Surface-treatment workshops etch and clean small parts in hand-loaded batches.
We want to offer them a plasma dry etcher with a box chamber and a front door.

1. Volume: 12 machines a year.
2. At most 1250 mm wide, 1050 mm deep and 2350 mm high, over everything that stands out. At most 750 kg without the pump. It is craned in, rolled into place and levelled.
3. Chamber at least 450 x 450 x 540 mm (high) between its walls.
4. A batch of 4 kg, touched only at points, spread over a circle of at least 240 mm. The work lies 1.15 to 1.45 m above the floor. The door opens by hand, without tools, to at least 80 degrees.
5. At least 500 W of RF at 13.56 MHz, and at least 800 V DC bias on the work.
6. CF4, oxygen and argon. At 55 sccm in total, 10 Pa or less, adjustable upwards, with the user's 85 m3/h pump (KF50 flange).
7. A rotary drive through the middle of the chamber floor for later turntables: 25 rpm, 8 N m.
8. If power, compressed air or exhaust fails, process gas shuts off by itself. RF and bias stay off unless the door is shut and the chamber evacuated. A leaking water joint must not wet the electrics.
9. Chamber walls stay under 60 °C.
10. Services on site: 200 V three-phase, 20 A; water at 20 °C, 4 l/min, 3 bar, G1/2; air at 5 bar or more; nitrogen; gas lines with 1/4 inch face seals; exhaust hose for a 76 mm collar.
11. Instruments on JIS 480 mm rack panels. Vacuum ports to KF40, KF50 and JIS B 2290 size 150.
12. We machine, cut and fold sheet, weld and assemble. Suppliers cast, forge, mould, extrude, print, grind, coat, and make springs, ceramics, glass and circuit boards.

---

**What the air does to a box**

The largest load is the atmosphere. I choose a chamber 500 x 500 x 600 inside, 150 litres. The door's seal runs on a line of 532 x 632, so the air presses on the door with 0.1013 x 532 x 632 = 34 kN. Next comes the door's own weight, about 105 kg, which swings out in front of the machine. Then comes the heat: 600 W of RF and up to 1 kW of bias. In 4 l/min of water, 1.6 kW makes 1600 / (0.067 x 4190) = 6 K.

**Where the chamber goes**

The work must lie near 1.3 m, and the rotary drive needs about 355 mm under the chamber floor. That puts the chamber on a sill 950 above the ground, with room below. Even beside the narrowest chamber allowed, 450 wide, a rack tower would need 500 for the rack bay, 619 for the door with its hinge, 120 for three posts and 30 for side panels: 1269, over the 1250 allowed. So the rack goes under the sill on the left and the spindle drive and electrical plate on the right. The operator's panels fill the narrow strip left of the chamber. The RF generator sits on the roof under a hood, and the gas lines lie behind the operator's panels.

The frame is welded steel tube, posts 40 x 60 x 3 and rails 50 x 50 x 3. Two bearers carry the chamber. With the door open, nearly all of the chamber's estimated 370 kg rests on the front one. Shared equally by two feet, that is 1.8 kN on each, and on a span of 980 it gives 510 N m. The open door shifts load to the right foot, close to the bearer's end, which only lowers this. Even with the bolt holes counted as empty, it is 100 MPa, well inside S235. The open door's centre lies 403 in front of the front feet: 105 x 403 = 42,000 kg mm. The other 575 kg, acting at least 300 behind those feet, hold it down with more than 170,000.

**Chamber and door**

Bolted walls would add at least 4.2 m of seal, and a casting needs a pattern for twelve pieces a year. I weld plates of 304. A 500 x 600 wall held at its edges sees 0.38 x 0.1013 x 500² / 15² = 43 MPa at 15 thick. At 6 thick it would see 267 MPa, beyond yield, and the ribs to cure that would stand where ports and cooling pipe belong. Welding warps the flange, so it goes on with 2 mm of stock, and its face and groove are cut afterwards.

The door is 22 thick. As a simply supported plate it bows 0.26 mm. At 10 thick it would bow 2.8, and near its edge it would touch the keeper ring, which lies only 0.2 below the sealing face. The 10 mm cord lies in a groove 8 deep, so it is squeezed 20% when steel meets steel.

A door on one fixed hinge seals only if that hinge is set exactly. I hang it on a link with two hinge axes. Screws leave it a little play on the link, so it settles flat on the seal. Two M16 swing bolts with hand knobs pull it up until the air takes over. Open at 90 degrees, its inner face stands 42 mm clear of the opening. A rod with a rubber buffer stops it there.

The door gets a brazed water jacket. Side walls and roof get one welded pipe, with both ends over a tray.

**Plasma between a hot plate and a biased tray**

The tray is 300 across and carries 81 riveted pins, so parts touch only points. It rests on three ceramic-insulated posts and takes the DC bias. The driven electrode hangs 140 above it, under an earthed showerhead with 36 holes of 1 mm.

The matching box could stand in the rack, but then the high current after the match would run through a long cable. I put it on the chamber roof and join it by a riser inside an earthed shield. In the ceramic feedthrough a disc spring keeps the joint tight as it warms. The stud there is aluminium, to lead heat away from its O-ring. I estimate that ring at 150 °C or less, still to be tested.

**Shutting and throttling are two jobs**

55 sccm is 93 Pa l/s, so 10 Pa needs 9.3 l/s at the chamber. The pump moves 23.6 l/s at its own flange. Through a 50 mm line I estimate 14 at the chamber, which gives 6.6 Pa.

One butterfly valve could do both jobs only if it sealed, and a free-turning vane with 0.2 mm round it does not. So a stepper turns a vane to set the pressure, and a poppet valve shuts. The poppet lifts 23. Its disc then still covers the upper part of the side port, so about 730 mm² of that bore's 1960 stay open below it. That costs some pumping speed, which the pressure test must show. A spring shuts it with 260 N. If the pump side is vented while the chamber is evacuated, air lifts it with 241 N, but air inside the bellows adds 134 N downwards, so 150 N still hold it shut. The air cylinder gives about 790 N to open it, against some 530 N at full lift.

The spindle runs in two 6004 bearings behind two lip seals, with a 30 rpm, 10 N m gear motor.

**Making twelve a year**

Nothing here repays a mould or a die. Panels, chassis and drip trays are laser-cut and folded. Frame members are sawn tube. Most round vacuum parts are turned from 304. The chamber's insulators are turned from machinable ceramic, which needs no firing after cutting. I buy instruments, gauges, flow controllers, gas valves, capacitors, motors, generator, supplies, clamps, castors and seals.

**Order of assembly**

Weld the frame and fit the electrical plate. Slide the finished chamber onto its bearers from the front. Fit gauges, spindle, RF feed, showerhead and tray stand, then valves and pump line, gas panel and service panel. Matching box, roof and generator follow. Then come seal, clamps, fascias, tray and door, and last the rack units, hood, covers and cabinet doors.

**Check against the brief**

- Volume: met, with no dedicated tooling.
- Size: met, 1117 over the side screws, 937 from knobs to water valve, 2104 high over the hood's screws. Mass: estimated at 680 kg, to be weighed. Two of the four 700 kg eye bolts carry it under a spreader beam. Four M16 feet level it. The four castors are rated at 500 kg each. Castors for 300 kg would carry it on a flat floor only: where one lifts off, two take 340 kg each. At the 750 allowed, one can take half, and the chamber, 112 right of the middle on castors 740 apart, brings it to 375 + 370 x 112 / 740 = 431. Wheels that trail 38 to the left add 750 x 38 / 740 = 39, which makes 470.
- Chamber: met, 500 x 500 x 600. The spindle stands 94 up into it.
- Batch: met. Pin centres reach 270 across at 1.3 m height. 4 kg at the middle bends the 3 mm tray about 0.1 mm if its whole rim is held, and somewhat more on three rests. The door opens to 90 degrees.
- RF and bias: met by ratings of 600 W and 1 kV. The match must be tested on a real plasma.
- Pressure: 6.6 Pa estimated, to be tested; above 10, the poppet must lift further. CF4, oxygen and argon each have a line with a 100 sccm flow controller.
- Rotary drive: met at 30 rpm. 2 N m remain for the drag of seals and bearings.
- Safety: met in the circuit. Gas valves need air to open, and the exhaust switch feeds them. RF and bias need key, door, vacuum, water and temperature all in order. All six hose joints in the cabinet stand over a tray whose leak switch shuts the water off. The door's two joints are outside, in view; where a leak there runs is to be tested. If it gets behind the cabinet doors, they need a gutter above them.
- Wall temperature: not shown. The pipe leaves out the floor and only skirts the rear wall. Their heat at 1.6 kW must be worked out, then tested; if they reach 60 °C, they need more pipe.
- Services: met for water (G1/2), gas (1/4 inch face seals), air, nitrogen and exhaust (76 mm). The 20 A are not shown, and the phase currents are to be measured. Spread evenly, 4.7 kW with the pump is 14 A at unity power factor and 17 A at 0.8. RF and bias share one phase, which carries more: with the pump, √3 x 1200 / 160 + 1500 / (√3 x 160) = 18.4 A at 0.8. The units' true power factors must settle it before release; above 20 A, the RF and bias units need power-factor correction.
- Interfaces: met, with rack panels 480 wide, ports to KF40 and KF50, and size 150 flanges 235 across with eight bolts on 210.

Three weak spots stay open. Tray and electrode have no cooling, so a long step at full power ends at the temperature cut-out. They could then burn a hand. So the controller's program, which isn't in the model yet, must at first open the vent and purge valves only until the vacuum switch opens, at 36 kPa: this nitrogen carries off heat, which a vacuum hardly does, while the air still holds the door shut. It must let in the rest after a fixed wait, which starts anew after a power cut. How long both take to be cool enough to touch is to be tested before release, and sets the wait. If the cut-out ends the buyer's longest step, which he has yet to name, both need cooling. The spindle has no brake; if a turntable still turns when the door can be opened, its motor needs one. And the hood must come off before the matching box can be opened; whether that suits service is to be asked.

design.py (build123d, millimetres) builds the pieces and their assembly, and ends with product, the parts list, where each made piece names the folder of its shop programs. Its other words: bodies: what moves as one, the first standing still; joins: how the copies of a body hold; joints: a tree, each at 0 in the pose drawn; stops: copies that meet at the end of a range; loops: pins that close a linkage; followers: pushed along until they touch; springs: their two ends; cables: drawn only; order: each copy with the way it comes from, and how far; show: about six seconds of the product at work; yearly: how many are made in a year; spec: the ratings, loads, sizes and flows of such a product; drives: what moves each axis; tools: tool points with their payload; harnesses: wires and cables with their ends, holds and runs, cut to length. Part 1 of 11:

FILE: design.py
"""Box-chamber plasma dry etcher: x to the right, y back from the frame's front face, z up from the floor."""

import math
from collections import Counter, namedtuple
from functools import cache

from build123d import *


# A place turned by one of these has its z axis looking out of that side of the machine.
ORIGIN, DOWN = Location(), Rot(180, 0, 0)
FRONT, REAR, LEFT, RIGHT = Rot(90, 0, 0), Rot(90, 180, 0), Rot(90, -90, 0), Rot(90, 90, 0)
AHEAD, BEHIND, LEFTWARD, RIGHTWARD, ABOVE, BELOW = (0, -1, 0), (0, 1, 0), (-1, 0, 0), (1, 0, 0), (0, 0, 1), (0, 0, -1)
BOTH = (-1, 1)


def ring_of(at, circle, count, start=0):
    return [at * Rot(0, 0, start + 360 * k / count) * Pos(circle / 2, 0, 0) for k in range(count)]


def corners_of(at, wide, high):
    return [at * Pos(i * wide / 2, j * high / 2, 0) for j in BOTH for i in BOTH]


def raised(places, z):
    return [at * Pos(0, 0, z) for at in places]


def behind(places, z):
    return [at * Pos(0, 0, -z) * DOWN for at in places]


def within(at, places):
    """The places as the piece that stands at `at` sees them."""
    return [at.inverse() * place for place in places]


def middle(span):
    return (span[0] + span[1]) / 2


def length(span):
    return span[1] - span[0]


# ---- Standard parts
PITCH = {3: 0.5, 4: 0.7, 5: 0.8, 6: 1, 8: 1.25, 10: 1.5, 12: 1.75, 16: 2}
CLEAR = {3: 3.4, 4: 4.5, 5: 5.5, 6: 6.6, 8: 9, 10: 11}
CAP_HEAD = {3: (5.5, 2.5), 4: (7, 3), 5: (8.5, 4), 6: (10, 5), 8: (13, 6), 10: (16, 8)}  # diameter, key
PAN_HEAD = {3: (5.6, 2.4), 4: (8, 3.1), 5: (9.5, 3.7)}  # diameter, height
HEX_HEAD = {8: (13, 5.3), 10: (16, 6.4)}  # across flats, height
SUNK_HEAD = 2.24  # ISO 10642 head, in thread diameters
LOCK_WASHER = {3: (6.2, 3.1, 0.8), 4: (7.6, 4.1, 0.9)}  # DIN 127 B, pressed flat: outside, bore, height
KF = {40: (55, 41.2, 44, 38), 50: (75, 52.2, 56, 50)}  # ISO 2861 flange: outside, recess, tube, bore
KF_RIM, KF_RECESS, KF_GAP, KF_CAP, KF_SLOPE = 3, 2.5, 3.9, 7, math.tan(math.radians(15))
KF_FITTING_TUBE, KF_RING = {40: 44.5, 50: 57}, {40: (41, 40, 42), 50: (52, 50, 55)}  # centring ring: lips, bore, O-ring seat
KF_LEG = 70  # KF50 elbows and angle valves, axis to face
FACE_SEAL_D, FACE_SEAL_PITCH, FACE_SEAL_NECK, FACE_SEAL_L, GAS_BORE = 14.29, 1.411, 11.9, 12, 4.6  # 1/4 face seal, 9/16-18
FACE_SEAL_BEAD, FACE_SEAL_NOSE, FACE_SEAL_THREAD, GASKET_T = (7.85, 0.8, 0.4), 12.2, (4.8, 13), 0.7  # bead: circle, radius, height
FACE_SEAL_HEXAGON = (16, 15.7)  # across flats, from the tip
G_QUARTER, G_HALF, N_JACK = (13.16, 1.337), (20.96, 1.814), (15.88, 1.058)  # diameter, pitch
THIN, SHEET, THICK, CORNER_GAP = 1.5, 2, 3, 0.4
LEAD_IN, VENT_HOLE, TOMMY_HOLE, CLINCH_HOLE = 0.5, 1.5, 3, 6.4

# ---- Frame
FRAME_X, FRAME_Y = (10, 1090), (0, 800)
BASE_Z, SILL_Z, TOP_Z = 138, 950, 1850
POST_W, POST_D, RAIL, TUBE_WALL, TUBE_R = 40, 60, 50, 3, 4
BAY_X = (FRAME_X[0] + POST_W, FRAME_X[1] - POST_W)
MID_X, MID_Y = middle(FRAME_X), middle(FRAME_Y)
POST_X = (FRAME_X[0] + POST_W / 2, FRAME_X[1] - POST_W / 2)
POST_Y = (POST_D / 2, FRAME_Y[1] - POST_D / 2)
RAIL_X = (FRAME_X[0] + RAIL / 2, FRAME_X[1] - RAIL / 2)
RAIL_Y = (RAIL / 2, FRAME_Y[1] - RAIL / 2)
LOW_RAIL_Z, SILL_RAIL_Z, TOP_RAIL_Z = BASE_Z + RAIL / 2, SILL_Z - RAIL / 2, TOP_Z - RAIL / 2
BAY_Z = (BASE_Z + RAIL, SILL_Z - RAIL)
CENTRE_POST_X = 575
BEARER_Y = (85, 530)
CROSS_RAIL_X = (187, 313, 913)
LIFT_Y, LIFT_BOSS_D, LIFT_BOSS_RISE, LIFT_THREAD, WELD_PLAY = (90, 710), 30, 4, (16, 36), 0.2
FOOT_PLATE, CASTOR_OFFSET, CASTOR_HOLES = (240, 120, 10), (170, 65), (80, 60)
CASTOR_H, FOOT_HOLE = BASE_Z - FOOT_PLATE[2], Pos(POST_W / 2, POST_D / 2, FOOT_PLATE[2] / 2)

POST_NAMES = ["Front left post", "Front right post", "Rear left post", "Rear right post"]
POSTS = [Pos(x, y, middle((BASE_Z, TOP_Z))) for y in POST_Y for x in POST_X]
CENTRE_POST = Pos(CENTRE_POST_X, RAIL_Y[0], middle(BAY_Z))
LONG_RAILS = {name: Pos(MID_X, y, z) * RIGHT for name, (y, z) in {
    "Front low rail": (RAIL_Y[0], LOW_RAIL_Z), "Middle low rail": (BEARER_Y[1], LOW_RAIL_Z), "Rear low rail": (RAIL_Y[1], LOW_RAIL_Z),
    "Front sill": (RAIL_Y[0], SILL_RAIL_Z), "Front bearer": (BEARER_Y[0], SILL_RAIL_Z), "Rear bearer": (BEARER_Y[1], SILL_RAIL_Z),
    "Rear sill": (RAIL_Y[1], SILL_RAIL_Z), "Front top rail": (RAIL_Y[0], TOP_RAIL_Z), "Rear top rail": (RAIL_Y[1], TOP_RAIL_Z)}.items()}
SIDE_RAILS = {z: [Pos(x, MID_Y, z) * FRONT for x in RAIL_X] for z in (LOW_RAIL_Z, SILL_RAIL_Z, TOP_RAIL_Z)}
CROSS_RAILS = [Pos(x, MID_Y, TOP_RAIL_Z) * FRONT for x in CROSS_RAIL_X]
LIFT_EYES = [Pos(x, y, TOP_Z + LIFT_BOSS_RISE) for x in RAIL_X for y in LIFT_Y]
FOOT_PLATES = [Pos(x, y, BASE_Z - FOOT_PLATE[2] / 2) * Rot(180 * j, 180 * i, 0) for j, y in enumerate(FRAME_Y) for i, x in enumerate(FRAME_X)]
CASTORS = [Pos((at * Pos(*CASTOR_OFFSET)).position) * Pos(0, 0, -FOOT_PLATE[2] / 2) for at in FOOT_PLATES]
CASTOR_BOLTS = [bolt for at in CASTORS for bolt in behind(corners_of(at, *CASTOR_HOLES), THICK)]
FEET = [Pos(x, y, 0) for y in POST_Y for x in POST_X]

# ---- Side panels, rear covers, roof and hood
SKIN_Y = -17  # front edge of the side panels, face of the cabinet doors
SIDE_DEEP, SIDE_Z, SIDE_SCREW_Z, PANEL_BOSS_D = 15, (BASE_Z, 1857), (165, 980, 1825), 16
SIDE_PANELS = [Pos(FRAME_X[0] - SIDE_DEEP, MID_Y, middle(SIDE_Z)) * RIGHT, Pos(FRAME_X[1] + SIDE_DEEP, MID_Y, middle(SIDE_Z)) * LEFT]
SIDE_SCREWS = [at * Pos(y - MID_Y, z - middle(SIDE_Z), 0) * DOWN for at in SIDE_PANELS for y in POST_Y for z in SIDE_SCREW_Z]
COVER_W = length(FRAME_X) - 4
LOWER_COVER_Z, SERVICE_Z, UPPER_COVER_Z = (BASE_Z, 686), (690, 1200), (1202, TOP_Z)
LOWER_COVER, SERVICE_PANEL, UPPER_COVER = (Pos(MID_X, FRAME_Y[1], middle(z)) * REAR for z in (LOWER_COVER_Z, SERVICE_Z, UPPER_COVER_Z))
LOWER_COVER_SCREWS = raised([*corners_of(LOWER_COVER, length(POST_X), length(LOWER_COVER_Z) - 120), Pos(MID_X, FRAME_Y[1], LOW_RAIL_Z) * REAR], SHEET)
UPPER_COVER_SCREWS = raised([*corners_of(UPPER_COVER, length(POST_X), length(UPPER_COVER_Z) - 120), Pos(MID_X, FRAME_Y[1], TOP_RAIL_Z) * REAR], SHEET)
SILL_SCREW_PITCH = 200  # the service panel is screwed to the posts, and along the sill just under the gas inlets
SERVICE_SCREWS = raised(corners_of(SERVICE_PANEL, length(POST_X), length(SERVICE_Z) - 40) + [Pos(MID_X + k * SILL_SCREW_PITCH, FRAME_Y[1], SILL_RAIL_Z) * REAR for k in range(-2, 3)], THICK)
# Side panels and rear covers hang on headed pins while their screws are out: each pin enters a hole in a post and drops behind its wall
HANG_NECK, HANG_HEAD, HANG_HOLE, HANG_PLAY, HANG_DOWN, HANG_SPIGOT = 8, (12, 2), 13, 1, 110, 6
HANG_LIFT = (HANG_HOLE - HANG_NECK) / 2
SIDE_PINS = [pin for at in SIDE_PANELS for pin in ring_of(at * Pos(0, length(SIDE_Z) / 2 - 2 * HANG_DOWN, SHEET), length(POST_Y), 2)]
COVER_PINS = [Pos(x, FRAME_Y[1], zs[1] - HANG_DOWN) * FRONT for zs in (UPPER_COVER_Z, LOWER_COVER_Z) for x in POST_X]
HANG_HOLES = [Pos(0, 0, HANG_LIFT) * at * DOWN for at in raised(SIDE_PINS, SIDE_DEEP - SHEET) + COVER_PINS]
COVER_PULLS = [at * Pos(s * 300, 60, SHEET) * Rot(0, 0, -90) for at in (UPPER_COVER, LOWER_COVER) for s in BOTH]
VENT_SLOT, VENT_PITCH, VENT_Z = (80, 6), (110, 16), (310, 1730)
BASE_SHEET = Pos(MID_X, MID_Y, BAY_Z[0])
ROOF_SHEET = Pos(MID_X, MID_Y, TOP_Z)
SHEET_SCREW_PITCH = 400
BASE_SCREWS, ROOF_SCREWS = (raised(corners_of(at, length(RAIL_X), SHEET_SCREW_PITCH), SHEET) for at in (BASE_SHEET, ROOF_SHEET))
HOOD_W, HOOD_FRONT_Y = 700, 30
HOOD_D, HOOD_H, HOOD_FLANGE, HOOD_SCREW_PITCH = 600, 248, 23, 510
HOOD = Pos(MID_X, HOOD_FRONT_Y + HOOD_D / 2, TOP_Z + SHEET)
HOOD_FRONT, HOOD_BACK = HOOD * FRONT * Pos(0, 0, HOOD_D / 2 - THIN), HOOD * REAR * Pos(0, 0, HOOD_D / 2 - THIN)
HOOD_SCREWS = raised(corners_of(HOOD, CROSS_RAIL_X[2] - CROSS_RAIL_X[0], HOOD_SCREW_PITCH), THIN)
HOOD_TOP_SCREWS = ring_of(HOOD * Pos(0, HOOD_D / 2 - 14, HOOD_H), SHEET_SCREW_PITCH, 2)  # the hood lifts off its back, which stays on the roof with the fans
FANS, FAN_W, FAN_T, FAN_HOLES, FAN_BORE, GRILLE_PITCH = [HOOD_BACK * Pos(MID_X - x, HOOD_H / 2, 0) for x in (300, 570)], 120, 38, 105, 116, 9
ROOF_WAY, ROOF_WAY_SIZE, ROOF_WAY_R = Pos(435, 598, TOP_Z), (130, 44), 12  # for cables
FAN_SCREWS = [screw for at in raised(FANS, THIN) for screw in corners_of(at, FAN_HOLES, FAN_HOLES)]

# ---- Fascias: a sunk tray, welded behind a flat border
FASCIA_Y = 20
RECESS_X, RECESS_TOP = (BAY_X[0] + 0.5, BAY_X[1] - 0.5), TOP_Z - RAIL - 0.5
SEAM_X, SEAM_Z, SEAM = 311, 1500, 1
MOUTH_X, MOUTH_TOP, LEDGE_Z = (303, 950), 1624, 1002
MULLION_W = 20  # the frame's upright behind the edge of the control fascias
MULLION = Pos(MOUTH_X[0] - MULLION_W / 2, FASCIA_Y + SHEET + MULLION_W / 2, SILL_Z)
FILLER, FILLER_SIZE = MULLION * Pos(-MULLION_W / 2, THICK - MULLION_W / 2, THICK), (100, 70, 700)  # closes the gap beside the chamber
FILLER_SCREWS = [MULLION * Pos(-MULLION_W / 2 - THIN, 0, z) * LEFT for z in (50, 350, 650)]
STAY_NOTCH, HINGE_NOTCH, JACK_NOTCH = ((580, 835), (MOUTH_TOP, 1655)), ((MOUTH_X[1], 1010), (1090, 1510)), ((59, 104), (1011, 1048))
UPPER_FASCIA = ((RECESS_X[0], SEAM_X), (SEAM_Z + SEAM, RECESS_TOP))
LOWER_FASCIA = ((RECESS_X[0], MOUTH_X[0]), (LEDGE_Z, SEAM_Z))
MAIN_FASCIA = ((SEAM_X + SEAM, RECESS_X[1]), (SILL_Z + SEAM, RECESS_TOP))
FASCIA_SCREWS = [Pos(x, -SHEET, z) * FRONT for x, z in (
    (58, 1829), (293, 1829), (20, 1542), (20, 1473), (20, 1220), (346, 1829), (711, 1829), (1058, 1829), (1080, 1549), (1080, 1266), (1080, 982))]
SCREEN_PLATE, SCREEN_WINDOW = ((64, 289), (1508, 1782)), ((88, 265), (1522, 1768))
SWITCH_PLATE, SWITCH_WINDOW = ((56, 258), (1068, 1412)), ((80, 234), (1085, 1395))
PLATE_Y = FASCIA_Y - SHEET


def panel_at(outline, y, side=FRONT):
    return Pos(middle(outline[0]), y, middle(outline[1])) * side


def on_plate(x, z):
    return Pos(x, PLATE_Y, z) * FRONT


SCREEN_PLATE_SCREWS = [on_plate(x, z) for x in (76, 277) for z in (1545, 1645, 1745)]
SWITCH_PLATE_SCREWS = [on_plate(x, z) for x in (66, 248) for z in (1090, 1190, 1290, 1390)]
TOUCH_SCREEN, BUZZER, RESET_BUTTON = on_plate(178, 1695), on_plate(130, 1574), on_plate(198, 1574)
KEY_SWITCH, STOP_BUTTON, READOUT = on_plate(118, 1308), on_plate(192, 1308), on_plate(157, 1162)
KEY_T, KEY_EYE, KEY_EYE_Z, KEY_RING_D, KEY_RING_WIRE = 2, 5, 37, 20, 1.2
KEY_RING = KEY_SWITCH * Pos(0, -KEY_RING_D / 2, KEY_EYE_Z)
SPARE_KEY = KEY_RING * Pos(0, (KEY_RING_WIRE - KEY_RING_D - KEY_EYE) / 2 + 0.1) * Rot(-90, 0, 0) * Pos(0, 0, -KEY_EYE_Z)
TIE_BARS, TIE_BAR_PITCH = [on_plate(176, 1535), on_plate(155, 1104)], 120
TIE_BAR_SCREWS = [screw for at in TIE_BARS for screw in ring_of(at, TIE_BAR_PITCH, 2)]
JACK_PLATE = panel_at(JACK_NOTCH, FASCIA_Y + SHEET)
MONITOR_JACKS = ring_of(JACK_PLATE, 20, 2)
# Bezels of the panel units: wide, high. Each cut-out is BEZEL_LAP smaller all round.
TOUCH_SIZE, READOUT_SIZE, LAMP_SIZE, TACHO_SIZE, ROCKER_SIZE = (162, 138), (96, 48), (24, 18), (72, 36), (24, 25)
TIMER_SIZE, CONTROLLER_SIZE, METER_SIZE = (72, 72), (48, 48), (100, 80)
BIAS_BREAKER_SIZE, MAIN_BREAKER_SIZE, BRANCH_BREAKER_SIZE = (36, 36), (74, 80), (38, 60)
BEZEL_LAP, SWITCH_HOLE, STOP_TRAVEL = 1.5, 22.3, 5
DEEP = {  # from the panel's face or the flange to each unit's terminals
    "Touch panel": 50, "Buzzer": 30, "Reset button": 35, "Vacuum readout": 110, "Stop button contacts": 47, "Key switch contacts": 45, "Monitor jack": 14, "Door switch": 42,
    "Tachometer": 70, "Dial": 28, "Direction switch": 24, "Toggle switch": 22, "Timer": 90, "Timer lamp": 35, "Temperature controller": 80,
    "Bias meter": 40, "Pilot lamp": 22, "Bias button": 24, "Bias breaker": 55, "Power lamp": 35, "Main breaker": 70, "Branch breaker": 55,
    "Capacitance gauge": 115, "Pirani gauge": 90, "Vacuum switch": 65, "Thermocouple": 55, "Vent valve": 86}
CONTACT_L, CONTACT_PITCH, CONTACT_ENTRY = 38, 10, 8

# ---- Cabinet doors
CABINET_DOOR_X, CABINET_DOOR_Z, CABINET_DOOR_DEEP = ((28, 578), (586, 1072)), (165, 920), 13.5
CABINET_DOORS = [panel_at((x, CABINET_DOOR_Z), SKIN_Y, REAR) for x in CABINET_DOOR_X]
KNUCKLE_D, KNUCKLE_L, KNUCKLE_OFFSET, KNUCKLE_Z = 12, 62.5, 7, (232, 853)
CABINET_AXES = (CABINET_DOOR_X[0][0] - KNUCKLE_OFFSET, CABINET_DOOR_X[1][1] + KNUCKLE_OFFSET)
LEFT_HINGES, RIGHT_HINGES = ([Pos(x, SKIN_Y, z) for z in KNUCKLE_Z] for x in CABINET_AXES)
LEAF_HOLES = {hand: [Pos(hand * 14, -SKIN_Y - THICK, z) * FRONT for z in (-15, -48)] for hand in BOTH}
LEAF_SCREWS = [at * hole for hand, hinges in ((1, LEFT_HINGES), (-1, RIGHT_HINGES)) for at in hinges for hole in LEAF_HOLES[hand]]
PULL_SIZE, PULLS = (62, 120), [Pos(x, SKIN_Y, 532) * FRONT for x in (527, 646)]
MAGNETS = [Pos(x, 0, z) * FRONT for x, z in ((562, 260), (634, 909))]  # on the centre post and the sill

# ---- Rack: JIS C 6010 panels
RACK_X, RACK_Y, RACK_W, RACK_HOLES, RACK_PITCH = 300, 85, 480, 465, 50
RACK_Z = {"drive": (770, 870), "timer": (620, 770), "bias": (420, 620), "power": (220, 420)}
RACK = {unit: Pos(RACK_X, RACK_Y, middle(z)) * FRONT for unit, z in RACK_Z.items()}
RACK_SCREWS = [screw for unit, at in RACK.items() for screw in corners_of(at, RACK_HOLES, length(RACK_Z[unit]) - RACK_PITCH)]
RACK_RAIL_L, RACK_RAIL_LEGS = 700, (28, 60)
RACK_RAILS = [Pos(RACK_X, RACK_Y + THICK, middle((RACK_Z["power"][0], RACK_Z["drive"][1]))) * Rot(0, turn, 0) * Pos(BAY_X[0] - RACK_X, 0, 0) for turn in (0, 180)]
GRIP_SPAN, GRIP_PITCH = 410, {"drive": 64, "timer": 100, "bias": 120, "power": 120}
GRIPS = {unit: ring_of(at, GRIP_SPAN, 2) for unit, at in RACK.items()}
GRIP_SCREWS = {unit: [screw for at in GRIPS[unit] for screw in behind(ring_of(at, GRIP_PITCH[unit], 2, 90), THICK)] for unit in RACK}
CHASSIS_W, CHASSIS_D, CHASSIS_INSET, MODULE_HOLES = 436, 350, 8, (150, 90)
CHASSIS = {unit: Pos(RACK_X, RACK_Y + THICK + CHASSIS_D / 2, z[0] + CHASSIS_INSET) for unit, z in RACK_Z.items()}
CHASSIS_BACK_Y = RACK_Y + THICK + CHASSIS_D
LID_FLANGE = 22  # a lid laps over the top unit's walls, and so roofs the whole stack
RACK_LID = Pos(RACK_X, CHASSIS_BACK_Y + THIN - CHASSIS_D / 2, RACK_Z["drive"][1] - CHASSIS_INSET + THIN) * DOWN
RACK_LID_SCREWS = ring_of(Pos(RACK_X, CHASSIS_BACK_Y + THIN, RACK_Z["drive"][1] - CHASSIS_INSET - LID_FLANGE / 2) * REAR, 340, 2)
RUNNER_LEG, RUNNER_L, RUNNER_SPAN = 50, 320, 484  # an angle under each side of each unit
RUNNERS = [Pos(RACK_X + s * RUNNER_SPAN / 2, RACK_Y + 2 * THICK + RUNNER_L / 2, at.position.Z - THICK) * side for s, side in zip(BOTH, (FRONT, REAR)) for at in CHASSIS.values()]
MODULES, MODULE_STRIP, MODULE_ENTRY = {"drive": (170, 110, 45), "bias": (320, 160, 130), "power": (180, 110, 70)}, 12, 18
FEED_SIZE, FEED_OUT, FEED_WAYS, FEED_PITCH, FEED_X = (115, 30), 12, 14, 7.5, (440, 240)  # plug-in terminal blocks through each unit's back
FEED_NOSE, FEED_BARB = (FEED_WAYS * FEED_PITCH, 12, 3), 0.6
FEEDS = [Pos(x, CHASSIS_BACK_Y, middle(z)) * REAR for unit, z in RACK_Z.items() for x in FEED_X[:1 if unit == "drive" else 2]]
GROMMET_X, GROMMET_HOLE, GROMMET_BORE, GRIP_BORE = 340, 20, 15, 6.2
GROMMET_Z = {unit: z[0] + CHASSIS_INSET + THIN + MODULE_ENTRY for unit, z in RACK_Z.items()}
GROMMETS = [Pos(GROMMET_X, CHASSIS_BACK_Y, z) * REAR for z in GROMMET_Z.values()]
GRIP_GROMMETS, OPEN_GROMMETS = GROMMETS[::2], GROMMETS[1:2]
CHASSIS_EARTHS = [CHASSIS[unit] * Pos(-185, 110, THIN) for unit in ("bias", "power")]
BOARD_T, BOARD_RISE, BOARD_RIM, BOARD_R, BOARD_HOLE = 1.6, 15, 6, 2, 4.3
INTERLOCK_BOARD = CHASSIS["timer"] * Pos(0, 0, THIN + BOARD_RISE)
INTERLOCK_PLUGS = {  # place on the board, nets from pin 1
    "J1": ((56, 42), ("+24V", "0V", "SAFE_24V", "SHUT_24V", "PUMPED_24V")),
    "J2": ((-50, 42), ("KEY", "DOOR", "VACUUM", "RF_COIL", "BIAS_COIL", "BUZZER", "WATER")),
    "J3": ((24, 42), ("RF_ASK", "BIAS_ASK", "ALARM", "KEY_OK", "DOOR_OK", "VACUUM_OK", "HEAT_OK", "WATER_OK")),
    "J4": ((52, -42), ("FUSED_24V", "0V", "HEAT", "RF_RUN", "BIAS_RUN"))}


def on_rack(x, z):
    return Pos(x, RACK_Y, z) * FRONT


TACHOMETER, ROCKER, TOGGLE = on_rack(201, 822), on_rack(354, 822), on_rack(434, 822)
TIMER_X, METER_X = (189, 302), (222, 382)
TIMERS, TIMER_LAMPS, CONTROLLER = [on_rack(x, 717) for x in TIMER_X], [on_rack(x, 653) for x in TIMER_X], on_rack(414, 717)
METERS, DIALS = [on_rack(x, 561) for x in METER_X], [on_rack(270, 822), *(on_rack(x, 474) for x in METER_X)]
PILOT_LAMPS = [on_rack(x, 554) for x in (142, 286, 318, 462)]
BIAS_BREAKER, BIAS_BUTTON, EARTH_SCREW = on_rack(142, 482), on_rack(462, 477), on_rack(302, 435)
POWER_LAMP, MAIN_BREAKER, BRANCH_BREAKERS = on_rack(148, 395), on_rack(148, 304), [on_rack(228 + 39 * k, 304) for k in range(7)]
POLE_PITCH, BREAKER_PLAY = 19, 0.6
BREAKERS = {  # places, the boss that shows through the panel, its rise, thread and places of the screws
    "Bias breaker": ([BIAS_BREAKER], BIAS_BREAKER_SIZE, 2, 3, corners_of(ORIGIN, POLE_PITCH, 48)),
    "Main breaker": ([MAIN_BREAKER], MAIN_BREAKER_SIZE, 4, 4, corners_of(ORIGIN, 25, 111)[1:3]),
    "Branch breaker": (BRANCH_BREAKERS, BRANCH_BREAKER_SIZE, 2, 3, corners_of(ORIGIN, POLE_PITCH, 71))}
BREAKER_SCREWS = {name: [at * hole for at in places for hole in holes] for name, (places, *_, holes) in BREAKERS.items()}
LINE_RISE, BUSBAR_L, BUSBAR_SECTION, BUSBAR_LUG, BUSBAR_TERMINAL = 20, 272, (18, 15), (9, 15, 1.5), (48, 20)  # lug: wide, reach, thick
LINE_TERMINALS = ring_of(Pos(0, LINE_RISE, -DEEP["Branch breaker"]), POLE_PITCH, 2)
BUSBAR = Pos(BRANCH_BREAKERS[3].position) * Pos(0, DEEP["Branch breaker"], LINE_RISE + BUSBAR_LUG[1]) * REAR
BUSBAR_SCREWS = behind([at * terminal for at in BRANCH_BREAKERS for terminal in LINE_TERMINALS], BUSBAR_LUG[2])
BUSBAR_FEEDS = [Pos(s * 60, (BUSBAR_SECTION[0] + BUSBAR_TERMINAL[1]) / 2, BUSBAR_SECTION[1]) for s in BOTH]

# ---- Chamber: each wall has its inner face on z = 0 and z looking outward
CHAMBER_W, CHAMBER_D, CHAMBER_H = 500, 500, 600
WALL = 15
AXIS_X, FACE_Y, AXIS_Z = 662, 15, 1290
AXIS_Y = FACE_Y + CHAMBER_D / 2
FLOOR_Z, CEILING_Z = AXIS_Z - CHAMBER_H / 2, AXIS_Z + CHAMBER_H / 2
CENTRE = Pos(AXIS_X, AXIS_Y, AXIS_Z)
FLOOR, CEILING = CENTRE * DOWN * Pos(0, 0, CHAMBER_H / 2), CENTRE * Pos(0, 0, CHAMBER_H / 2)
LEFT_WALL, RIGHT_WALL = CENTRE * LEFT * Pos(0, 0, CHAMBER_W / 2), CENTRE * RIGHT * Pos(0, 0, CHAMBER_W / 2)
REAR_WALL, MOUTH = CENTRE * REAR * Pos(0, 0, CHAMBER_D / 2), CENTRE * FRONT * Pos(0, 0, CHAMBER_D / 2)
DOOR_X, DOOR_H, DOOR_T, FLANGE_T, MOUTH_R = (-325, 285), 660, 22, 22, 6  # door and flange have one outline, measured from the chamber's axis
SEAL_CORD, SEAL_GROOVE, SEAL_DEEP = 10, (7.5, 21), 8  # the groove's walls, from the opening
SEAL_OFFSET = SEAL_GROOVE[1] - SEAL_CORD / 2
KEEPER_W, KEEPER_SINK, KEEPER_EDGE = 11.7, 0.2, 4.5  # it overhangs the groove and pinches the cord by 0.7
GROOVE_VENT = (12, 4, 1.5)  # slots across the land under the keeper, through which the groove is pumped
GROOVE_VENTS = corners_of(Pos(0, 0, -THICK - KEEPER_SINK), CHAMBER_W + SEAL_GROOVE[0], 400)
KEEPER_SCREWS = [MOUTH * Pos(x, y, -KEEPER_SINK) for x, y in (
    *((s * (CHAMBER_W / 2 + KEEPER_EDGE), y) for s in BOTH for y in (-287, -115, 115, 287)), *((x, s * (CHAMBER_H / 2 + KEEPER_EDGE)) for s in BOTH for x in (-228, 0, 228)))]
CHAMBER_FEET = [Pos(AXIS_X + s * 235, y, SILL_Z) for y in BEARER_Y for s in BOTH]
CHAMBER_BOLTS, SLEEVE_D = behind(CHAMBER_FEET, RAIL), 22
LIFT_PAD, LIFT_PADS = (66, 40, 28), [CEILING * Pos(120, -205, WALL), CEILING * Pos(-120, 150, WALL)]
EARTH_BOSS, EARTH_BOSS_D, EARTH_BOSS_L = RIGHT_WALL * Pos(240, -250, WALL), 16, 12
# One welded pipe cools left wall, roof and right wall in turn, and has no joint above the rack or the electrical plate: both its ends hang over the manifold tray
PIPE_D, PIPE_WALL, PIPE_R, PIPE_SPAN = 10, 1, 25, 130
PIPE_BOW, PIPE_RAMP = 40, 120  # it bows out round the chamber's edges; its three lengths are butt-welded there, clear of the wall
PIPE_X = [AXIS_X + s * (CHAMBER_W / 2 + WALL + PIPE_D / 2) for s in BOTH]
PIPE_BACK_Y, PIPE_TOP_Z = FACE_Y + CHAMBER_D + WALL + PIPE_D / 2, CEILING_Z + WALL + PIPE_D / 2
PIPE_LEG_Y, PIPE_NOSE_Y, PIPE_LOOP_Z, PIPE_LOW_Z, PIPE_CLIMB_X = (480, 350), (47, 100), (1030, 1440), 1090, 440
PIPE_ENDS = [(x, 635, 900) for x in (880, 915)]
PIPE_DROPS = [[(x, y, z), (x, y, PIPE_LOW_Z), (x, PIPE_BACK_Y, PIPE_LOW_Z)] for x, y, z in PIPE_ENDS]
PIPE_BOWS = [[(x + s * f * PIPE_BOW, y, PIPE_TOP_Z - (1 - f) * PIPE_RAMP) for f in (0, 0.5, 1)] for s, x, y in zip(BOTH, PIPE_X, PIPE_LEG_Y)]
PIPE_CORNERS = {
    "Left cooling pipe": [
        *PIPE_DROPS[0], (PIPE_CLIMB_X, PIPE_BACK_Y, PIPE_LOW_Z), (PIPE_X[0], PIPE_BACK_Y + PIPE_BOW, AXIS_Z - PIPE_SPAN / 2),
        *((PIPE_X[0], PIPE_NOSE_Y[0], AXIS_Z + s * PIPE_SPAN / 2) for s in BOTH), (PIPE_X[0], PIPE_LEG_Y[0], AXIS_Z + PIPE_SPAN / 2), *PIPE_BOWS[0][:2]],
    "Roof cooling pipe": [
        *PIPE_BOWS[0][1:], *((AXIS_X + s * PIPE_SPAN / 2, y, PIPE_TOP_Z) for s, leg in zip(BOTH, PIPE_LEG_Y) for y in (PIPE_NOSE_Y[1], leg)[::s]), *PIPE_BOWS[1][:0:-1]],
    "Right cooling pipe": [
        *PIPE_DROPS[1], (PIPE_ENDS[1][0], PIPE_BACK_Y, PIPE_LOOP_Z[1] - PIPE_RAMP), (PIPE_X[1], PIPE_BACK_Y + PIPE_BOW, PIPE_LOOP_Z[1]),
        (PIPE_X[1], PIPE_LEG_Y[0], PIPE_LOOP_Z[1]), *((PIPE_X[1], y, PIPE_LOOP_Z[0]) for y in PIPE_LEG_Y), *PIPE_BOWS[1][:2]]}
PIPE_SOCKET_D, PIPE_SOCKET_L, PIPE_LAP = 20, 19, 5
PIPE_SOCKETS = [Pos(*at) * DOWN for at in PIPE_ENDS]
PIPE_FITTINGS = raised(PIPE_SOCKETS, PIPE_SOCKET_L)
SIDE_CLIPS = [RIGHT_WALL * Pos(x, y, WALL) * Rot(0, 0, turn) for x, y, turn in ((25, -287, 90), (175, -287, 90), (-5, 120, 90), (60, -20, 180), (60, -140, 180))]
AIR_RISER_X = 480  # the air hose to the main valve
AIR_CLIPS = [REAR_WALL * Pos(AXIS_X - AIR_RISER_X, y, WALL) for y in (-130, -20)]

# Large ports: JIS B 2290 size 150
PORT_BORE, PORT_D, PORT_CIRCLE, PORT_RING_T, PORT_COVER_T, PORT_SEAL = 150, 235, 210, 20, 12, (160, 5)
DOOR_FACE = MOUTH * Pos(0, 0, DOOR_T)
PORT_RINGS = [DOOR_FACE, FLOOR * Pos(0, 0, WALL), REAR_WALL * Pos(0, 0, WALL)]
VIEW_COVER, FLOOR_COVER, PUMP_COVER = raised(PORT_RINGS, PORT_RING_T)
PORT_HOLES = ring_of(ORIGIN, PORT_CIRCLE, 8, 22.5)
PORT_BOLTS = [at * hole for at in raised(PORT_RINGS, PORT_RING_T + PORT_COVER_T) for hole in PORT_HOLES]

# Small ports: the place is the flange's face, and its x axis points to the clamp's wing nut
STUB_OUT, STUB_SEAT = 30, 5


def port(wall, x, y, turn):
    return wall * Pos(x, y, WALL + STUB_OUT) * Rot(0, 0, turn)


def mated(at):
    return at * Pos(0, 0, KF_GAP)


def wing_nuts(size, ports):
    return [at * Pos(KF[size][0] / 2 + 15.5, -9, KF_GAP / 2) * FRONT for at in ports]


SPARE_PORT, PROBE_PORT, VENT_PORT = port(RIGHT_WALL, -144, 210, 0), port(RIGHT_WALL, 0, 0, 90), port(RIGHT_WALL, 155, -200, 90)
GAS_PORT = port(REAR_WALL, -208, 237, -90)
BIAS_PORT, RELIEF_PORT = port(FLOOR, 200, -198, 135), port(FLOOR, 203, 60, 0)
SWITCH_PORT, MANOMETER_PORT = port(CEILING, -152, -88, 0), port(CEILING, 152, -85, 0)
PIRANI_PORT = port(REAR_WALL, 130, 160, 90)
KF40_PORTS = [PROBE_PORT, VENT_PORT, GAS_PORT, BIAS_PORT, RELIEF_PORT, SWITCH_PORT, MANOMETER_PORT, PIRANI_PORT]
RELIEF_BODY, RELIEF_OUTLET = (36, 45), Pos(-34, 0, 33) * LEFT

# ---- Chamber door
DOOR_SWING = 90
JACKET_X, JACKET_H, JACKET_T, JACKET_EDGE, JACKET_HOLE = (-245, 210), 636, 10, 5, PORT_D + 0.6
CHANNEL_W, CHANNEL_DEEP = 40, 6
SOCKET_X, SOCKET_Y, SOCKET_D, SOCKET_L, SOCKET_SPIGOT, SOCKET_BORE = 183, 257, 24, 28, 16, 9
CHANNEL = [(SOCKET_X, SOCKET_Y), (-200, SOCKET_Y), (-200, 205), (165, 205), (165, 153), (-180, 153), (-180, 0)]  # upper half of the water's way
SOCKETS = [DOOR_FACE * Pos(SOCKET_X, s * SOCKET_Y, JACKET_T) for s in BOTH]
HOSE_ELBOWS, ELBOW_RISE, ELBOW_REACH = raised(SOCKETS, SOCKET_L), 12, 30
WINDOW_DROP, APERTURE, RETAINER_D, RETAINER_T, RETAINER_CIRCLE = 15, 54, 96, 10, 84
WINDOW_D, WINDOW_SEAT, WINDOW_T, WINDOW_SINK, WINDOW_SEAL, UV_SHIELD_D, UV_SHIELD_T = 70, 70.6, 8, 3.5, (58, 3), 62, 2
WINDOW_Z = 0.2 - WINDOW_SINK  # the glass, ground and polished to its thickness, rides on its O-ring, clear of the steel
SCREEN_T, SCREEN_HOLE, SCREEN_PITCH = 0.5, 5, 6  # earthed by the retainer, it keeps the RF inside
WINDOW = VIEW_COVER * Pos(0, -WINDOW_DROP, PORT_COVER_T)
RETAINER_SCREWS = raised(ring_of(WINDOW, RETAINER_CIRCLE, 4, 45), RETAINER_T)
CLAMP_X, CLAMP_Y, CLAMP_SLOT, BOLT_D, BOLT_L, BOLT_SWING = -301, 178, 24, 16, 100, 50
CLAMP_SLOT_L = CLAMP_X - DOOR_X[0] + BOLT_D / 2 + 0.2
EYE_D, EYE_W, CLEVIS_BACK, CLEVIS_H = 32, 19, 29, 55
CLEVIS_FORK = (EYE_W + 0.4, EYE_D / 2 + 1)  # wide, deep behind the pin
CLEVIS_HOLES = [Pos(x, s * 20, -EYE_D / 2) * DOWN for x in (-17, 13) for s in BOTH]
CLAMP_PIVOTS = [MOUTH * Pos(CLAMP_X, s * CLAMP_Y, -FLANGE_T - EYE_D / 2) for s in BOTH]
CLEVIS_SCREWS = [at * hole for at in CLAMP_PIVOTS for hole in CLEVIS_HOLES]
KNOB_D, KNOB_HUB, KNOB_H, KNOB_ARM, KNOB_TURNS, WASHER_D, WASHER_T = 100, 42, 54, 22, 12, 50, 6
KNOB_WASHERS = [DOOR_FACE * Pos(CLAMP_X, s * CLAMP_Y, 0) for s in BOTH]
KNOBS = [at * Pos(0, 0, WASHER_T) * Rot(0, 0, turn) for at, turn in zip(KNOB_WASHERS, (45, -8))]
HANDLE, HANDLE_PITCH, HANDLE_RISE, HANDLE_BAR, HANDLE_SINK, HANDLE_SINK_D = DOOR_FACE * Pos(CLAMP_X, 0, 0), 158, 42, 17, 9, 15
HANDLE_SCREWS = behind(ring_of(HANDLE, HANDLE_PITCH, 2, 90), DOOR_T - HANDLE_SINK)

# Hinge: the link swings in the lugs; the door floats on a second pin, so that it settles flat on its seal
HINGE_X, HINGE_Y, LINK_SPAN, LINK_TAIL, LINK_T, LINK_H, LINK_R = 992, -23, 75, 30, 24, 276, 10
PIN_D, BUSH_D, BUSH_L, BUSH_FLANGE = 12, 16, 20, 2
PIN_PLAY, PIN_GROOVE, PIN_PULLER, DOG_POINT, PIN_SCREW_L = 0.03, (9.5, 4.2), (5, 8), (4, 3), 16  # a set screw's dog point lies in each pin's groove
BLOCK_W, BLOCK_D, BLOCK_H, LUG_W, LUG_T, LUG_NOSE = 55, 32, 88, 28, 22, 24
HINGE, DOOR_PIVOT = Pos(HINGE_X, HINGE_Y, AXIS_Z), Pos(HINGE_X - LINK_SPAN, HINGE_Y, AXIS_Z)
LINK_ENDS = [side * Pos(0, 0, LINK_H / 2) for side in (DOWN, ORIGIN)]
HINGE_BUSHES = [at * end for at in (HINGE, DOOR_PIVOT) for end in LINK_ENDS]
# The link stands on the lower lug and the door hangs on the upper block; the other two stand off by the float. All four are faced and bored in line after welding
HINGE_FLOAT = 0.5
HINGE_PINS = [at * Pos(0, 0, gap) for at, gap in zip(HINGE_BUSHES, (0, HINGE_FLOAT, HINGE_FLOAT, 0))]
HINGE_LUGS = [Pos(at.position) for at in raised(HINGE_PINS[:2], BUSH_FLANGE + LUG_T / 2)]
HINGE_BLOCKS = [Pos(at.position) for at in raised(HINGE_PINS[2:], BUSH_FLANGE + BLOCK_H / 2)]
# The pair of tilt screws on the hinge's side stands off the door by the play: that side can back off 1.3 of the seal's 2 mm, so the knobs squeeze it all round
TILT_SCREW_L, TILT_SCREW_PITCH, TILT_PLAY = 30, (40, 164), 0.35
TILT_SCREWS = [at * Pos(0, 0, TILT_PLAY * (k % 2)) for k, at in enumerate(corners_of(DOOR_PIVOT * FRONT * Pos(0, 0, TILT_SCREW_L - BLOCK_D / 2), *TILT_SCREW_PITCH))]
HINGE_PAD_SIZE, BRACKET_T, BRACKET_Y = (55, 280, 20), 20, (25, 92)
HINGE_PAD = RIGHT_WALL * Pos(FLANGE_T + (HINGE_PAD_SIZE[0] - CHAMBER_D) / 2, 0, WALL)
BRACKET_X = AXIS_X + CHAMBER_W / 2 + WALL + HINGE_PAD_SIZE[2]
HINGE_BRACKET = Pos(BRACKET_X, middle(BRACKET_Y), AXIS_Z) * RIGHT
BRACKET_BOLTS = [HINGE_PAD * Pos(0, y, HINGE_PAD_SIZE[2] + BRACKET_T) for y in (-115, -45, 45, 115)]

# Stay: a rod on the door runs through a guide that swivels on the flange, until the buffer under its nut meets the guide
STAY_POSTS = [Pos(626, 29, AXIS_Z + DOOR_H / 2), Pos(824, 4, AXIS_Z + DOOR_H / 2)]
STAY_RISE, STAY_T, STAY_PIN, STAY_ROD, STAY_OFFSET, STAY_EYE_X, STAY_PLAY, GUIDE = 12, 5, 8, 10, 14, (-12, 18), 2, (60, 16, 20)
STAY_ARM_W, STAY_BUFFER, STAY_WASHER = 25, (18, 22), (18, 6.4, 1.6)
STAY_SKEW = 3  # degrees to the shut door, so that the rod's tail clears the fascia as it swings
STAY_ARM, STAY_EYE = (at * Rot(0, 0, STAY_SKEW) for at in raised(STAY_POSTS, STAY_RISE))
STAY_SHUT = (STAY_ARM.inverse() * STAY_EYE).position
STAY_OPEN = (HINGE * Rot(0, 0, DOOR_SWING) * HINGE.inverse() * STAY_POSTS[1]).position - STAY_POSTS[0].position
STAY_TRAVEL = round(math.sqrt(STAY_OPEN.length**2 - STAY_SHUT.Y**2) - STAY_SHUT.X + 0.05, 1)
STAY_GUIDE = STAY_EYE * Pos(STAY_EYE_X[0] - STAY_PLAY - GUIDE[0], -STAY_OFFSET, STAY_T + STAY_ROD / 2) * LEFT
STAY_ROD_L = length(STAY_EYE_X) + STAY_PLAY + GUIDE[0] + STAY_TRAVEL + STAY_BUFFER[1]
STAY_POST_D, STAY_GROOVE = 16, (6, 0.8)  # groove for a DIN 6799 clip
STAY_ROD_STUD, STAY_POST_STUD = (6, 11), (8, 13)  # thread, length
STAY_FOOT, STAY_FOOT_PITCH = (50, 16, 3), 36
STAY_FOOT_SCREWS = [screw for at in raised(STAY_POSTS, STAY_FOOT[2]) for screw in ring_of(at, STAY_FOOT_PITCH, 2)]
STAY_SHOULDER = STAY_RISE - STAY_FOOT[2]
STAY_GROOVE_Z = STAY_SHOULDER + STAY_T + 0.2
# The pins pull up to 39 off the rod's axis; the rod runs in a dry bush at each end of the guide, with a friction of 0.2 where 0.6 would lock it
GUIDE_BORE, GUIDE_BUSH_L = 12, 15
GUIDE_BUSHES = [STAY_GUIDE, *behind([STAY_GUIDE], GUIDE[0])]
STAY_ROD_AT = STAY_EYE * Pos(STAY_EYE_X[1], -STAY_OFFSET, STAY_T + STAY_ROD / 2) * LEFT

# Door switch and its striker: angles on the left edges of flange and door
ANGLE_W, ANGLE_H = 31, 66
SWITCH_BRACKET = MOUTH * Pos(DOOR_X[0], (DOOR_H - ANGLE_H) / 2, -4)
STRIKER = MOUTH * Pos(DOOR_X[0], (DOOR_H - ANGLE_H) / 2, 6) * DOWN
ANGLE_HOLES = [Pos(-SHEET, s * 26, -11) * LEFT for s in BOTH]
DOOR_SWITCH = SWITCH_BRACKET * Pos(-17, 8, 0)

# ---- Tray and its stand
STAND_CIRCLE, STAND_POST_D, SHIELD_Z, SHIELD_D, INSULATOR_D, INSULATOR_H = 300, 10, 1243, 325, 14, 48
INSULATOR_GROOVES, INSULATOR_TAPPED = (11, 2, (18, 24, 30)), 11
REST, REST_SEAT, REST_LIP, REST_RAMP = (15, 140, 12), 98, 6, 14  # the ramps lead in a tray that is set down 5 mm aside
TRAY_D, TRAY_HOLE, TRAY_PIN, TRAY_PIN_PITCH, TRAY_PIN_FIELD = 300, 3, (6, 11), 27, 272
TRAY_SHANK, TRAY_SINK = TRAY_HOLE - 0.05, 4.2  # each pin is riveted into a countersink below
STAND = ring_of(Pos(AXIS_X, AXIS_Y, FLOOR_Z), STAND_CIRCLE, 3, 90)
STAND_STUD_Z, REST_Z = SHIELD_Z - FLOOR_Z + SHEET, SHIELD_Z + SHEET + INSULATOR_H
TRAY = Pos(AXIS_X, AXIS_Y, REST_Z + REST[2])
TRAY_HOLES = [Pos(i * TRAY_PIN_PITCH, j * TRAY_PIN_PITCH, THICK) for i in range(-5, 6) for j in range(-5, 6) if math.hypot(i, j) * TRAY_PIN_PITCH < TRAY_PIN_FIELD / 2]
RESTS = raised(STAND, REST_Z - FLOOR_Z)
BIAS_SCREW, BIAS_PIN = RESTS[1] * Pos(0, -60, 0) * DOWN, (5, 45)
TRAY_SENSOR, TRAY_SENSOR_L = RESTS[1] * Pos(-3.5, -16, 0) * DOWN, 14  # its sprung alumina tip touches the tray's underside
# Under the floor the bias is coaxial throughout: an earthed filter screws onto the feedthrough's HN jack, and returns the tray's RF to the chamber
BIAS_FEED, BIAS_BODY, BIAS_CONDUCTOR, SENSOR_PINS = Pos(mated(BIAS_PORT).position) * DOWN, (36, 40), Pos(-7, 0), Pos(9, 0)
HN_JACK, HN_JACK_L, HN_GRIP = (19.05, 1.27), 18, 8
BIAS_JACK, SENSOR_SOCKET = BIAS_CONDUCTOR * Pos(0, 0, BIAS_BODY[1] + HN_JACK_L), Pos(BIAS_BODY[0] / 2 + 8, 0, 28) * RIGHT
FILTER_BOX, SHV_JACK = ((-50, 15), 36, (4, 28)), (9.6, 14)
FILTER_JACK = Pos(FILTER_BOX[0][0] - SHV_JACK[1], 0, middle(FILTER_BOX[2])) * LEFT
STUD_L, TAPPED_L, TOMMY_Z, RELIEFS = 8, 12, 5, {5: (3.7, 2), 6: (4.4, 2.5), 8: (6, 3), 10: (7.7, 4)}  # studs and tapped ends of posts and rods

# ---- Showerhead, upper electrode and RF feed
SHOWER_Z, SHOWER_D, SHOWER_T, EAR_W, HANGER_D, HANGER_CIRCLE = 1467, 220, 6, 16, 8, 280
PLENUM_D, PLENUM_DEEP, LID_D, SHOWER_HOLE, SHOWER_RINGS = 160, 4, 172, 1, ((48, 6), (96, 12), (144, 18))
ELECTRODE_D, ELECTRODE_T, SPACER_D, SPACER_H, SPACER_CIRCLE = 230, 4, 10, 15, 204
ELECTRODE_HOLE, ELECTRODE_SLOT = 8, 6.5  # the hot electrode grows along radial slots
SPACER_SPIGOT, SPACER_GROOVES, SPACER_CAP = (7, 8), (8, 1.5, (4, 9.5)), (12, 6)  # a screw clamps each spacer from end to end; grooves break the film
SPACER_HOLE = SPACER_SPIGOT[0] + 0.2
SHOWER = Pos(AXIS_X, AXIS_Y, SHOWER_Z)
ELECTRODE = SHOWER * Pos(0, 0, -SPACER_H - ELECTRODE_T)
HANGERS = raised(ring_of(SHOWER, HANGER_CIRCLE, 3, 90)[::2], SHOWER_T)
HANGER_L = CEILING_Z - SHOWER_Z - SHOWER_T
HANGER_SEATS = behind(HANGERS, -HANGER_L)
SPACERS = raised(ring_of(SHOWER, SPACER_CIRCLE, 3, 40), -SPACER_H)
SPACER_CAPS = raised(SPACERS, SPACER_H + SHOWER_T)
GAS_TUBE, GAS_BEND, TUBE_SOCKET = 6.35, 15, (6.6, 16)
TUBE_SEAL, TUBE_GLAND, TUBE_GUIDE = (6, 1.5), (8.7, 9.5), (14, 3, 5)  # O-ring; its bore; the funnel that keeps it: rim, its height, shank
TUBE_LEAD_IN = (0.5, 1.5)  # deep, long: the taper that opens the O-ring as the shower tube plugs in
SHOWER_INLET = SHOWER * Pos(65, 0, SHOWER_T)
SHOWER_TUBE_END = (SHOWER_INLET.inverse() * mated(GAS_PORT) * Pos(0, 0, TUBE_SOCKET[1] - 2)).position
SHOWER_TUBE_CORNERS = [(0, 0, 0), (0, 0, GAS_BEND + 3), SHOWER_TUBE_END - Vector(0, 75), SHOWER_TUBE_END]
RF_FEED = CEILING * Pos(-162, 10, WALL)
RF_ROD_D, RF_DROP, STRAP_T, STRAP_W = 8, 120, 1, 12
RF_ROD_END = RF_FEED * Pos(0, 0, -WALL - RF_DROP)

RF_BUSH, RF_BUSH_BORE, RF_BUSH_FLANGE, RF_COLLAR, RF_SEALS = 30, 10.2, (58, 12), (26, 5), ((38, 3), (14, 3))
RF_BUSH_TIP, RF_BUSH_GAP = -WALL - 3, 1  # no plasma burns in the gap round the bush, so no film bridges it
RF_STUD_D, RF_STUD_Z, RF_STUD_THREAD, RF_RISER_D, RF_RISER_L = 10, (RF_BUSH_TIP - RF_COLLAR[1], 32), 21, 16, 105
# On the air side, a disc spring draws the stud's collar hard against the ceramic with 1.3 kN (1.2 kN when 50 K hot; the O-ring takes 0.2 kN).
# A second nut locks the first, while a spanner holds the stud by its flats. The shield's shoulder holds the bush down on the roof
RF_WASHER, RF_SPRING, RF_SPRING_H, RF_NUT_H, RF_STUD_FLATS = (20, 10.5, 2), (20, 10.2, 1.1), (1.55, 1.25), 5, (8, 6)  # spring: free, fitted
RF_SPRING_AT = RF_FEED * Pos(0, 0, RF_BUSH_FLANGE[1] + RF_WASHER[2])
RF_BUSH_END = Pos(0, 0, RF_BUSH_TIP) * DOWN
RF_SHIELD, RF_SHIELD_FOOT, RF_SHIELD_CIRCLES = (74, 52), (102, 10), (88, 63)
RF_SHIELD_BOLTS = raised(ring_of(RF_FEED, RF_SHIELD_CIRCLES[0], 4, 45), RF_SHIELD_FOOT[1])

# ---- Matching box and generator
MATCH_W, MATCH_D, MATCH_H, MATCH_BASE_T, MATCH_RISE, PILLAR_D = 400, 300, 170, 8, 115, 16
MATCH = RF_FEED * Pos(130, 100, MATCH_RISE)
MATCH_FLOOR, MATCH_COVER = MATCH * Pos(0, 0, MATCH_BASE_T), MATCH * Pos(0, 0, MATCH_H) * DOWN
PILLARS = [MATCH * Pos(x, y, -MATCH_RISE) for x, y in ((185, 0), (185, 135), (-170, 135))]
RF_RETURN_SCREWS = raised(ring_of(RF_FEED, RF_SHIELD_CIRCLES[1], 4), MATCH_RISE + MATCH_BASE_T)
MATCH_COVER_SCREWS = [MATCH * side * Pos(x, MATCH_BASE_T / 2, MATCH_D / 2 + THIN) for side in (FRONT, REAR) for x in (-80, 80)]
CAPACITOR_D, CAPACITOR_L, CAPACITOR_PITCH, CAPACITOR_RISE, CAPACITOR_TURNS = 73, 140, 90, 60, 10
MATCH_WALL, CAPACITOR_WALL_T, MOTOR_WALL_T = (170, 105), 10, 8
CAPACITOR_WALL, MOTOR_WALL = (MATCH_FLOOR * Pos(x, 55, CAPACITOR_RISE) * RIGHT for x in (-100, 100))
CAPACITORS = raised(ring_of(CAPACITOR_WALL, CAPACITOR_PITCH, 2), STRAP_T)  # load, tune
MATCH_MOTORS = [MOTOR_WALL * Pos(s * CAPACITOR_PITCH / 2, 0) * DOWN for s in (1, -1)]
WALL_SCREWS = [at * Pos(s * 65, -CAPACITOR_RISE - MATCH_BASE_T, -t / 2) * FRONT for at, t in ((CAPACITOR_WALL, CAPACITOR_WALL_T), (MOTOR_WALL, MOTOR_WALL_T)) for s in BOTH]
EARTH_STRAP, TUNE_STRAP = (CAPACITOR_WALL * Pos(s * CAPACITOR_PITCH / 2, 0, STRAP_T + CAPACITOR_L) for s in (1, -1))
BUS_W = 26
EARTH_STRAP_SCREW = EARTH_STRAP * Pos(0, STRAP_T - CAPACITOR_RISE, 32) * Rot(-90, 0, 0)
COIL_D, COIL_WIRE, COIL_PITCH, COIL_TURNS, COIL_LAP = 60, 6, 12, 12, 15  # 3 microhenry
TUNE_LEG, COMB_T, COMB_TURNS, COMB_SLOT = 27, 10, 9, (7.5, 4)  # the leg ends 4.6 short of the last turn but one
COIL = MATCH_FLOOR * Pos(-125, -88, CAPACITOR_RISE + 8) * RIGHT
COMB = COIL * Pos(0, -(COIL_D + COIL_WIRE) / 2, (COIL_TURNS - COMB_TURNS / 2 - 0.25) * COIL_PITCH) * Rot(0, -90, 0)  # the turns lie in its slots
COMB_H = COMB.position.Z - MATCH_FLOOR.position.Z
COMB_SCREWS = [COMB * Pos(s * 3 * COIL_PITCH, -COMB_H - MATCH_BASE_T) * FRONT for s in BOTH]
COIL_FAN, COIL_FAN_SIZE, MATCH_VENT = MATCH * FRONT * Pos(-50, 76, MATCH_D / 2 + THIN) * Rot(0, 180, 0), (80, 25, 71.5, 77), (5, 7)  # vents: hole, pitch
COIL_FAN_SCREWS = raised(corners_of(COIL_FAN, COIL_FAN_SIZE[2], COIL_FAN_SIZE[2]), THIN)
FAN_NOTCH = (120, 80)  # in the roof: once its fan is unplugged, the cover lifts out with it
FAN_HEADER = COIL_FAN * Pos(0, COIL_FAN_SIZE[0] / 2, -COIL_FAN_SIZE[1] / 2) * REAR
COAX_NOTCH = (22, 11)  # in the motor wall, which screens the board and its leads from the RF
RF_TERMINAL = RF_FEED * Pos(0, 0, RF_STUD_Z[1] + RF_RISER_L)
RF_JACK = CAPACITOR_WALL * Pos(0, -CAPACITOR_RISE - MATCH_BASE_T, STRAP_T + 1.5) * FRONT
RF_SENSOR, RF_SENSOR_SIZE = Pos(RF_JACK.position) * Pos(0, 0, MATCH_BASE_T), ((-12, 48), 24, 8)
RF_SENSOR_HOLE, MATCH_SOCKET, SOCKET_THREAD, M12_L = Pos(34, 0, RF_SENSOR_SIZE[2]), MATCH * Pos(170, 65, 0) * DOWN, (16, 1.5), 14
MATCH_BOARD, MATCH_BOARD_HOLES = MATCH_FLOOR * Pos(150, -90, BOARD_RISE) * Rot(0, 0, -90), (100, 80)
PHASES = {"A1": "black", "A2": "green", "B1": "red", "B2": "blue"}
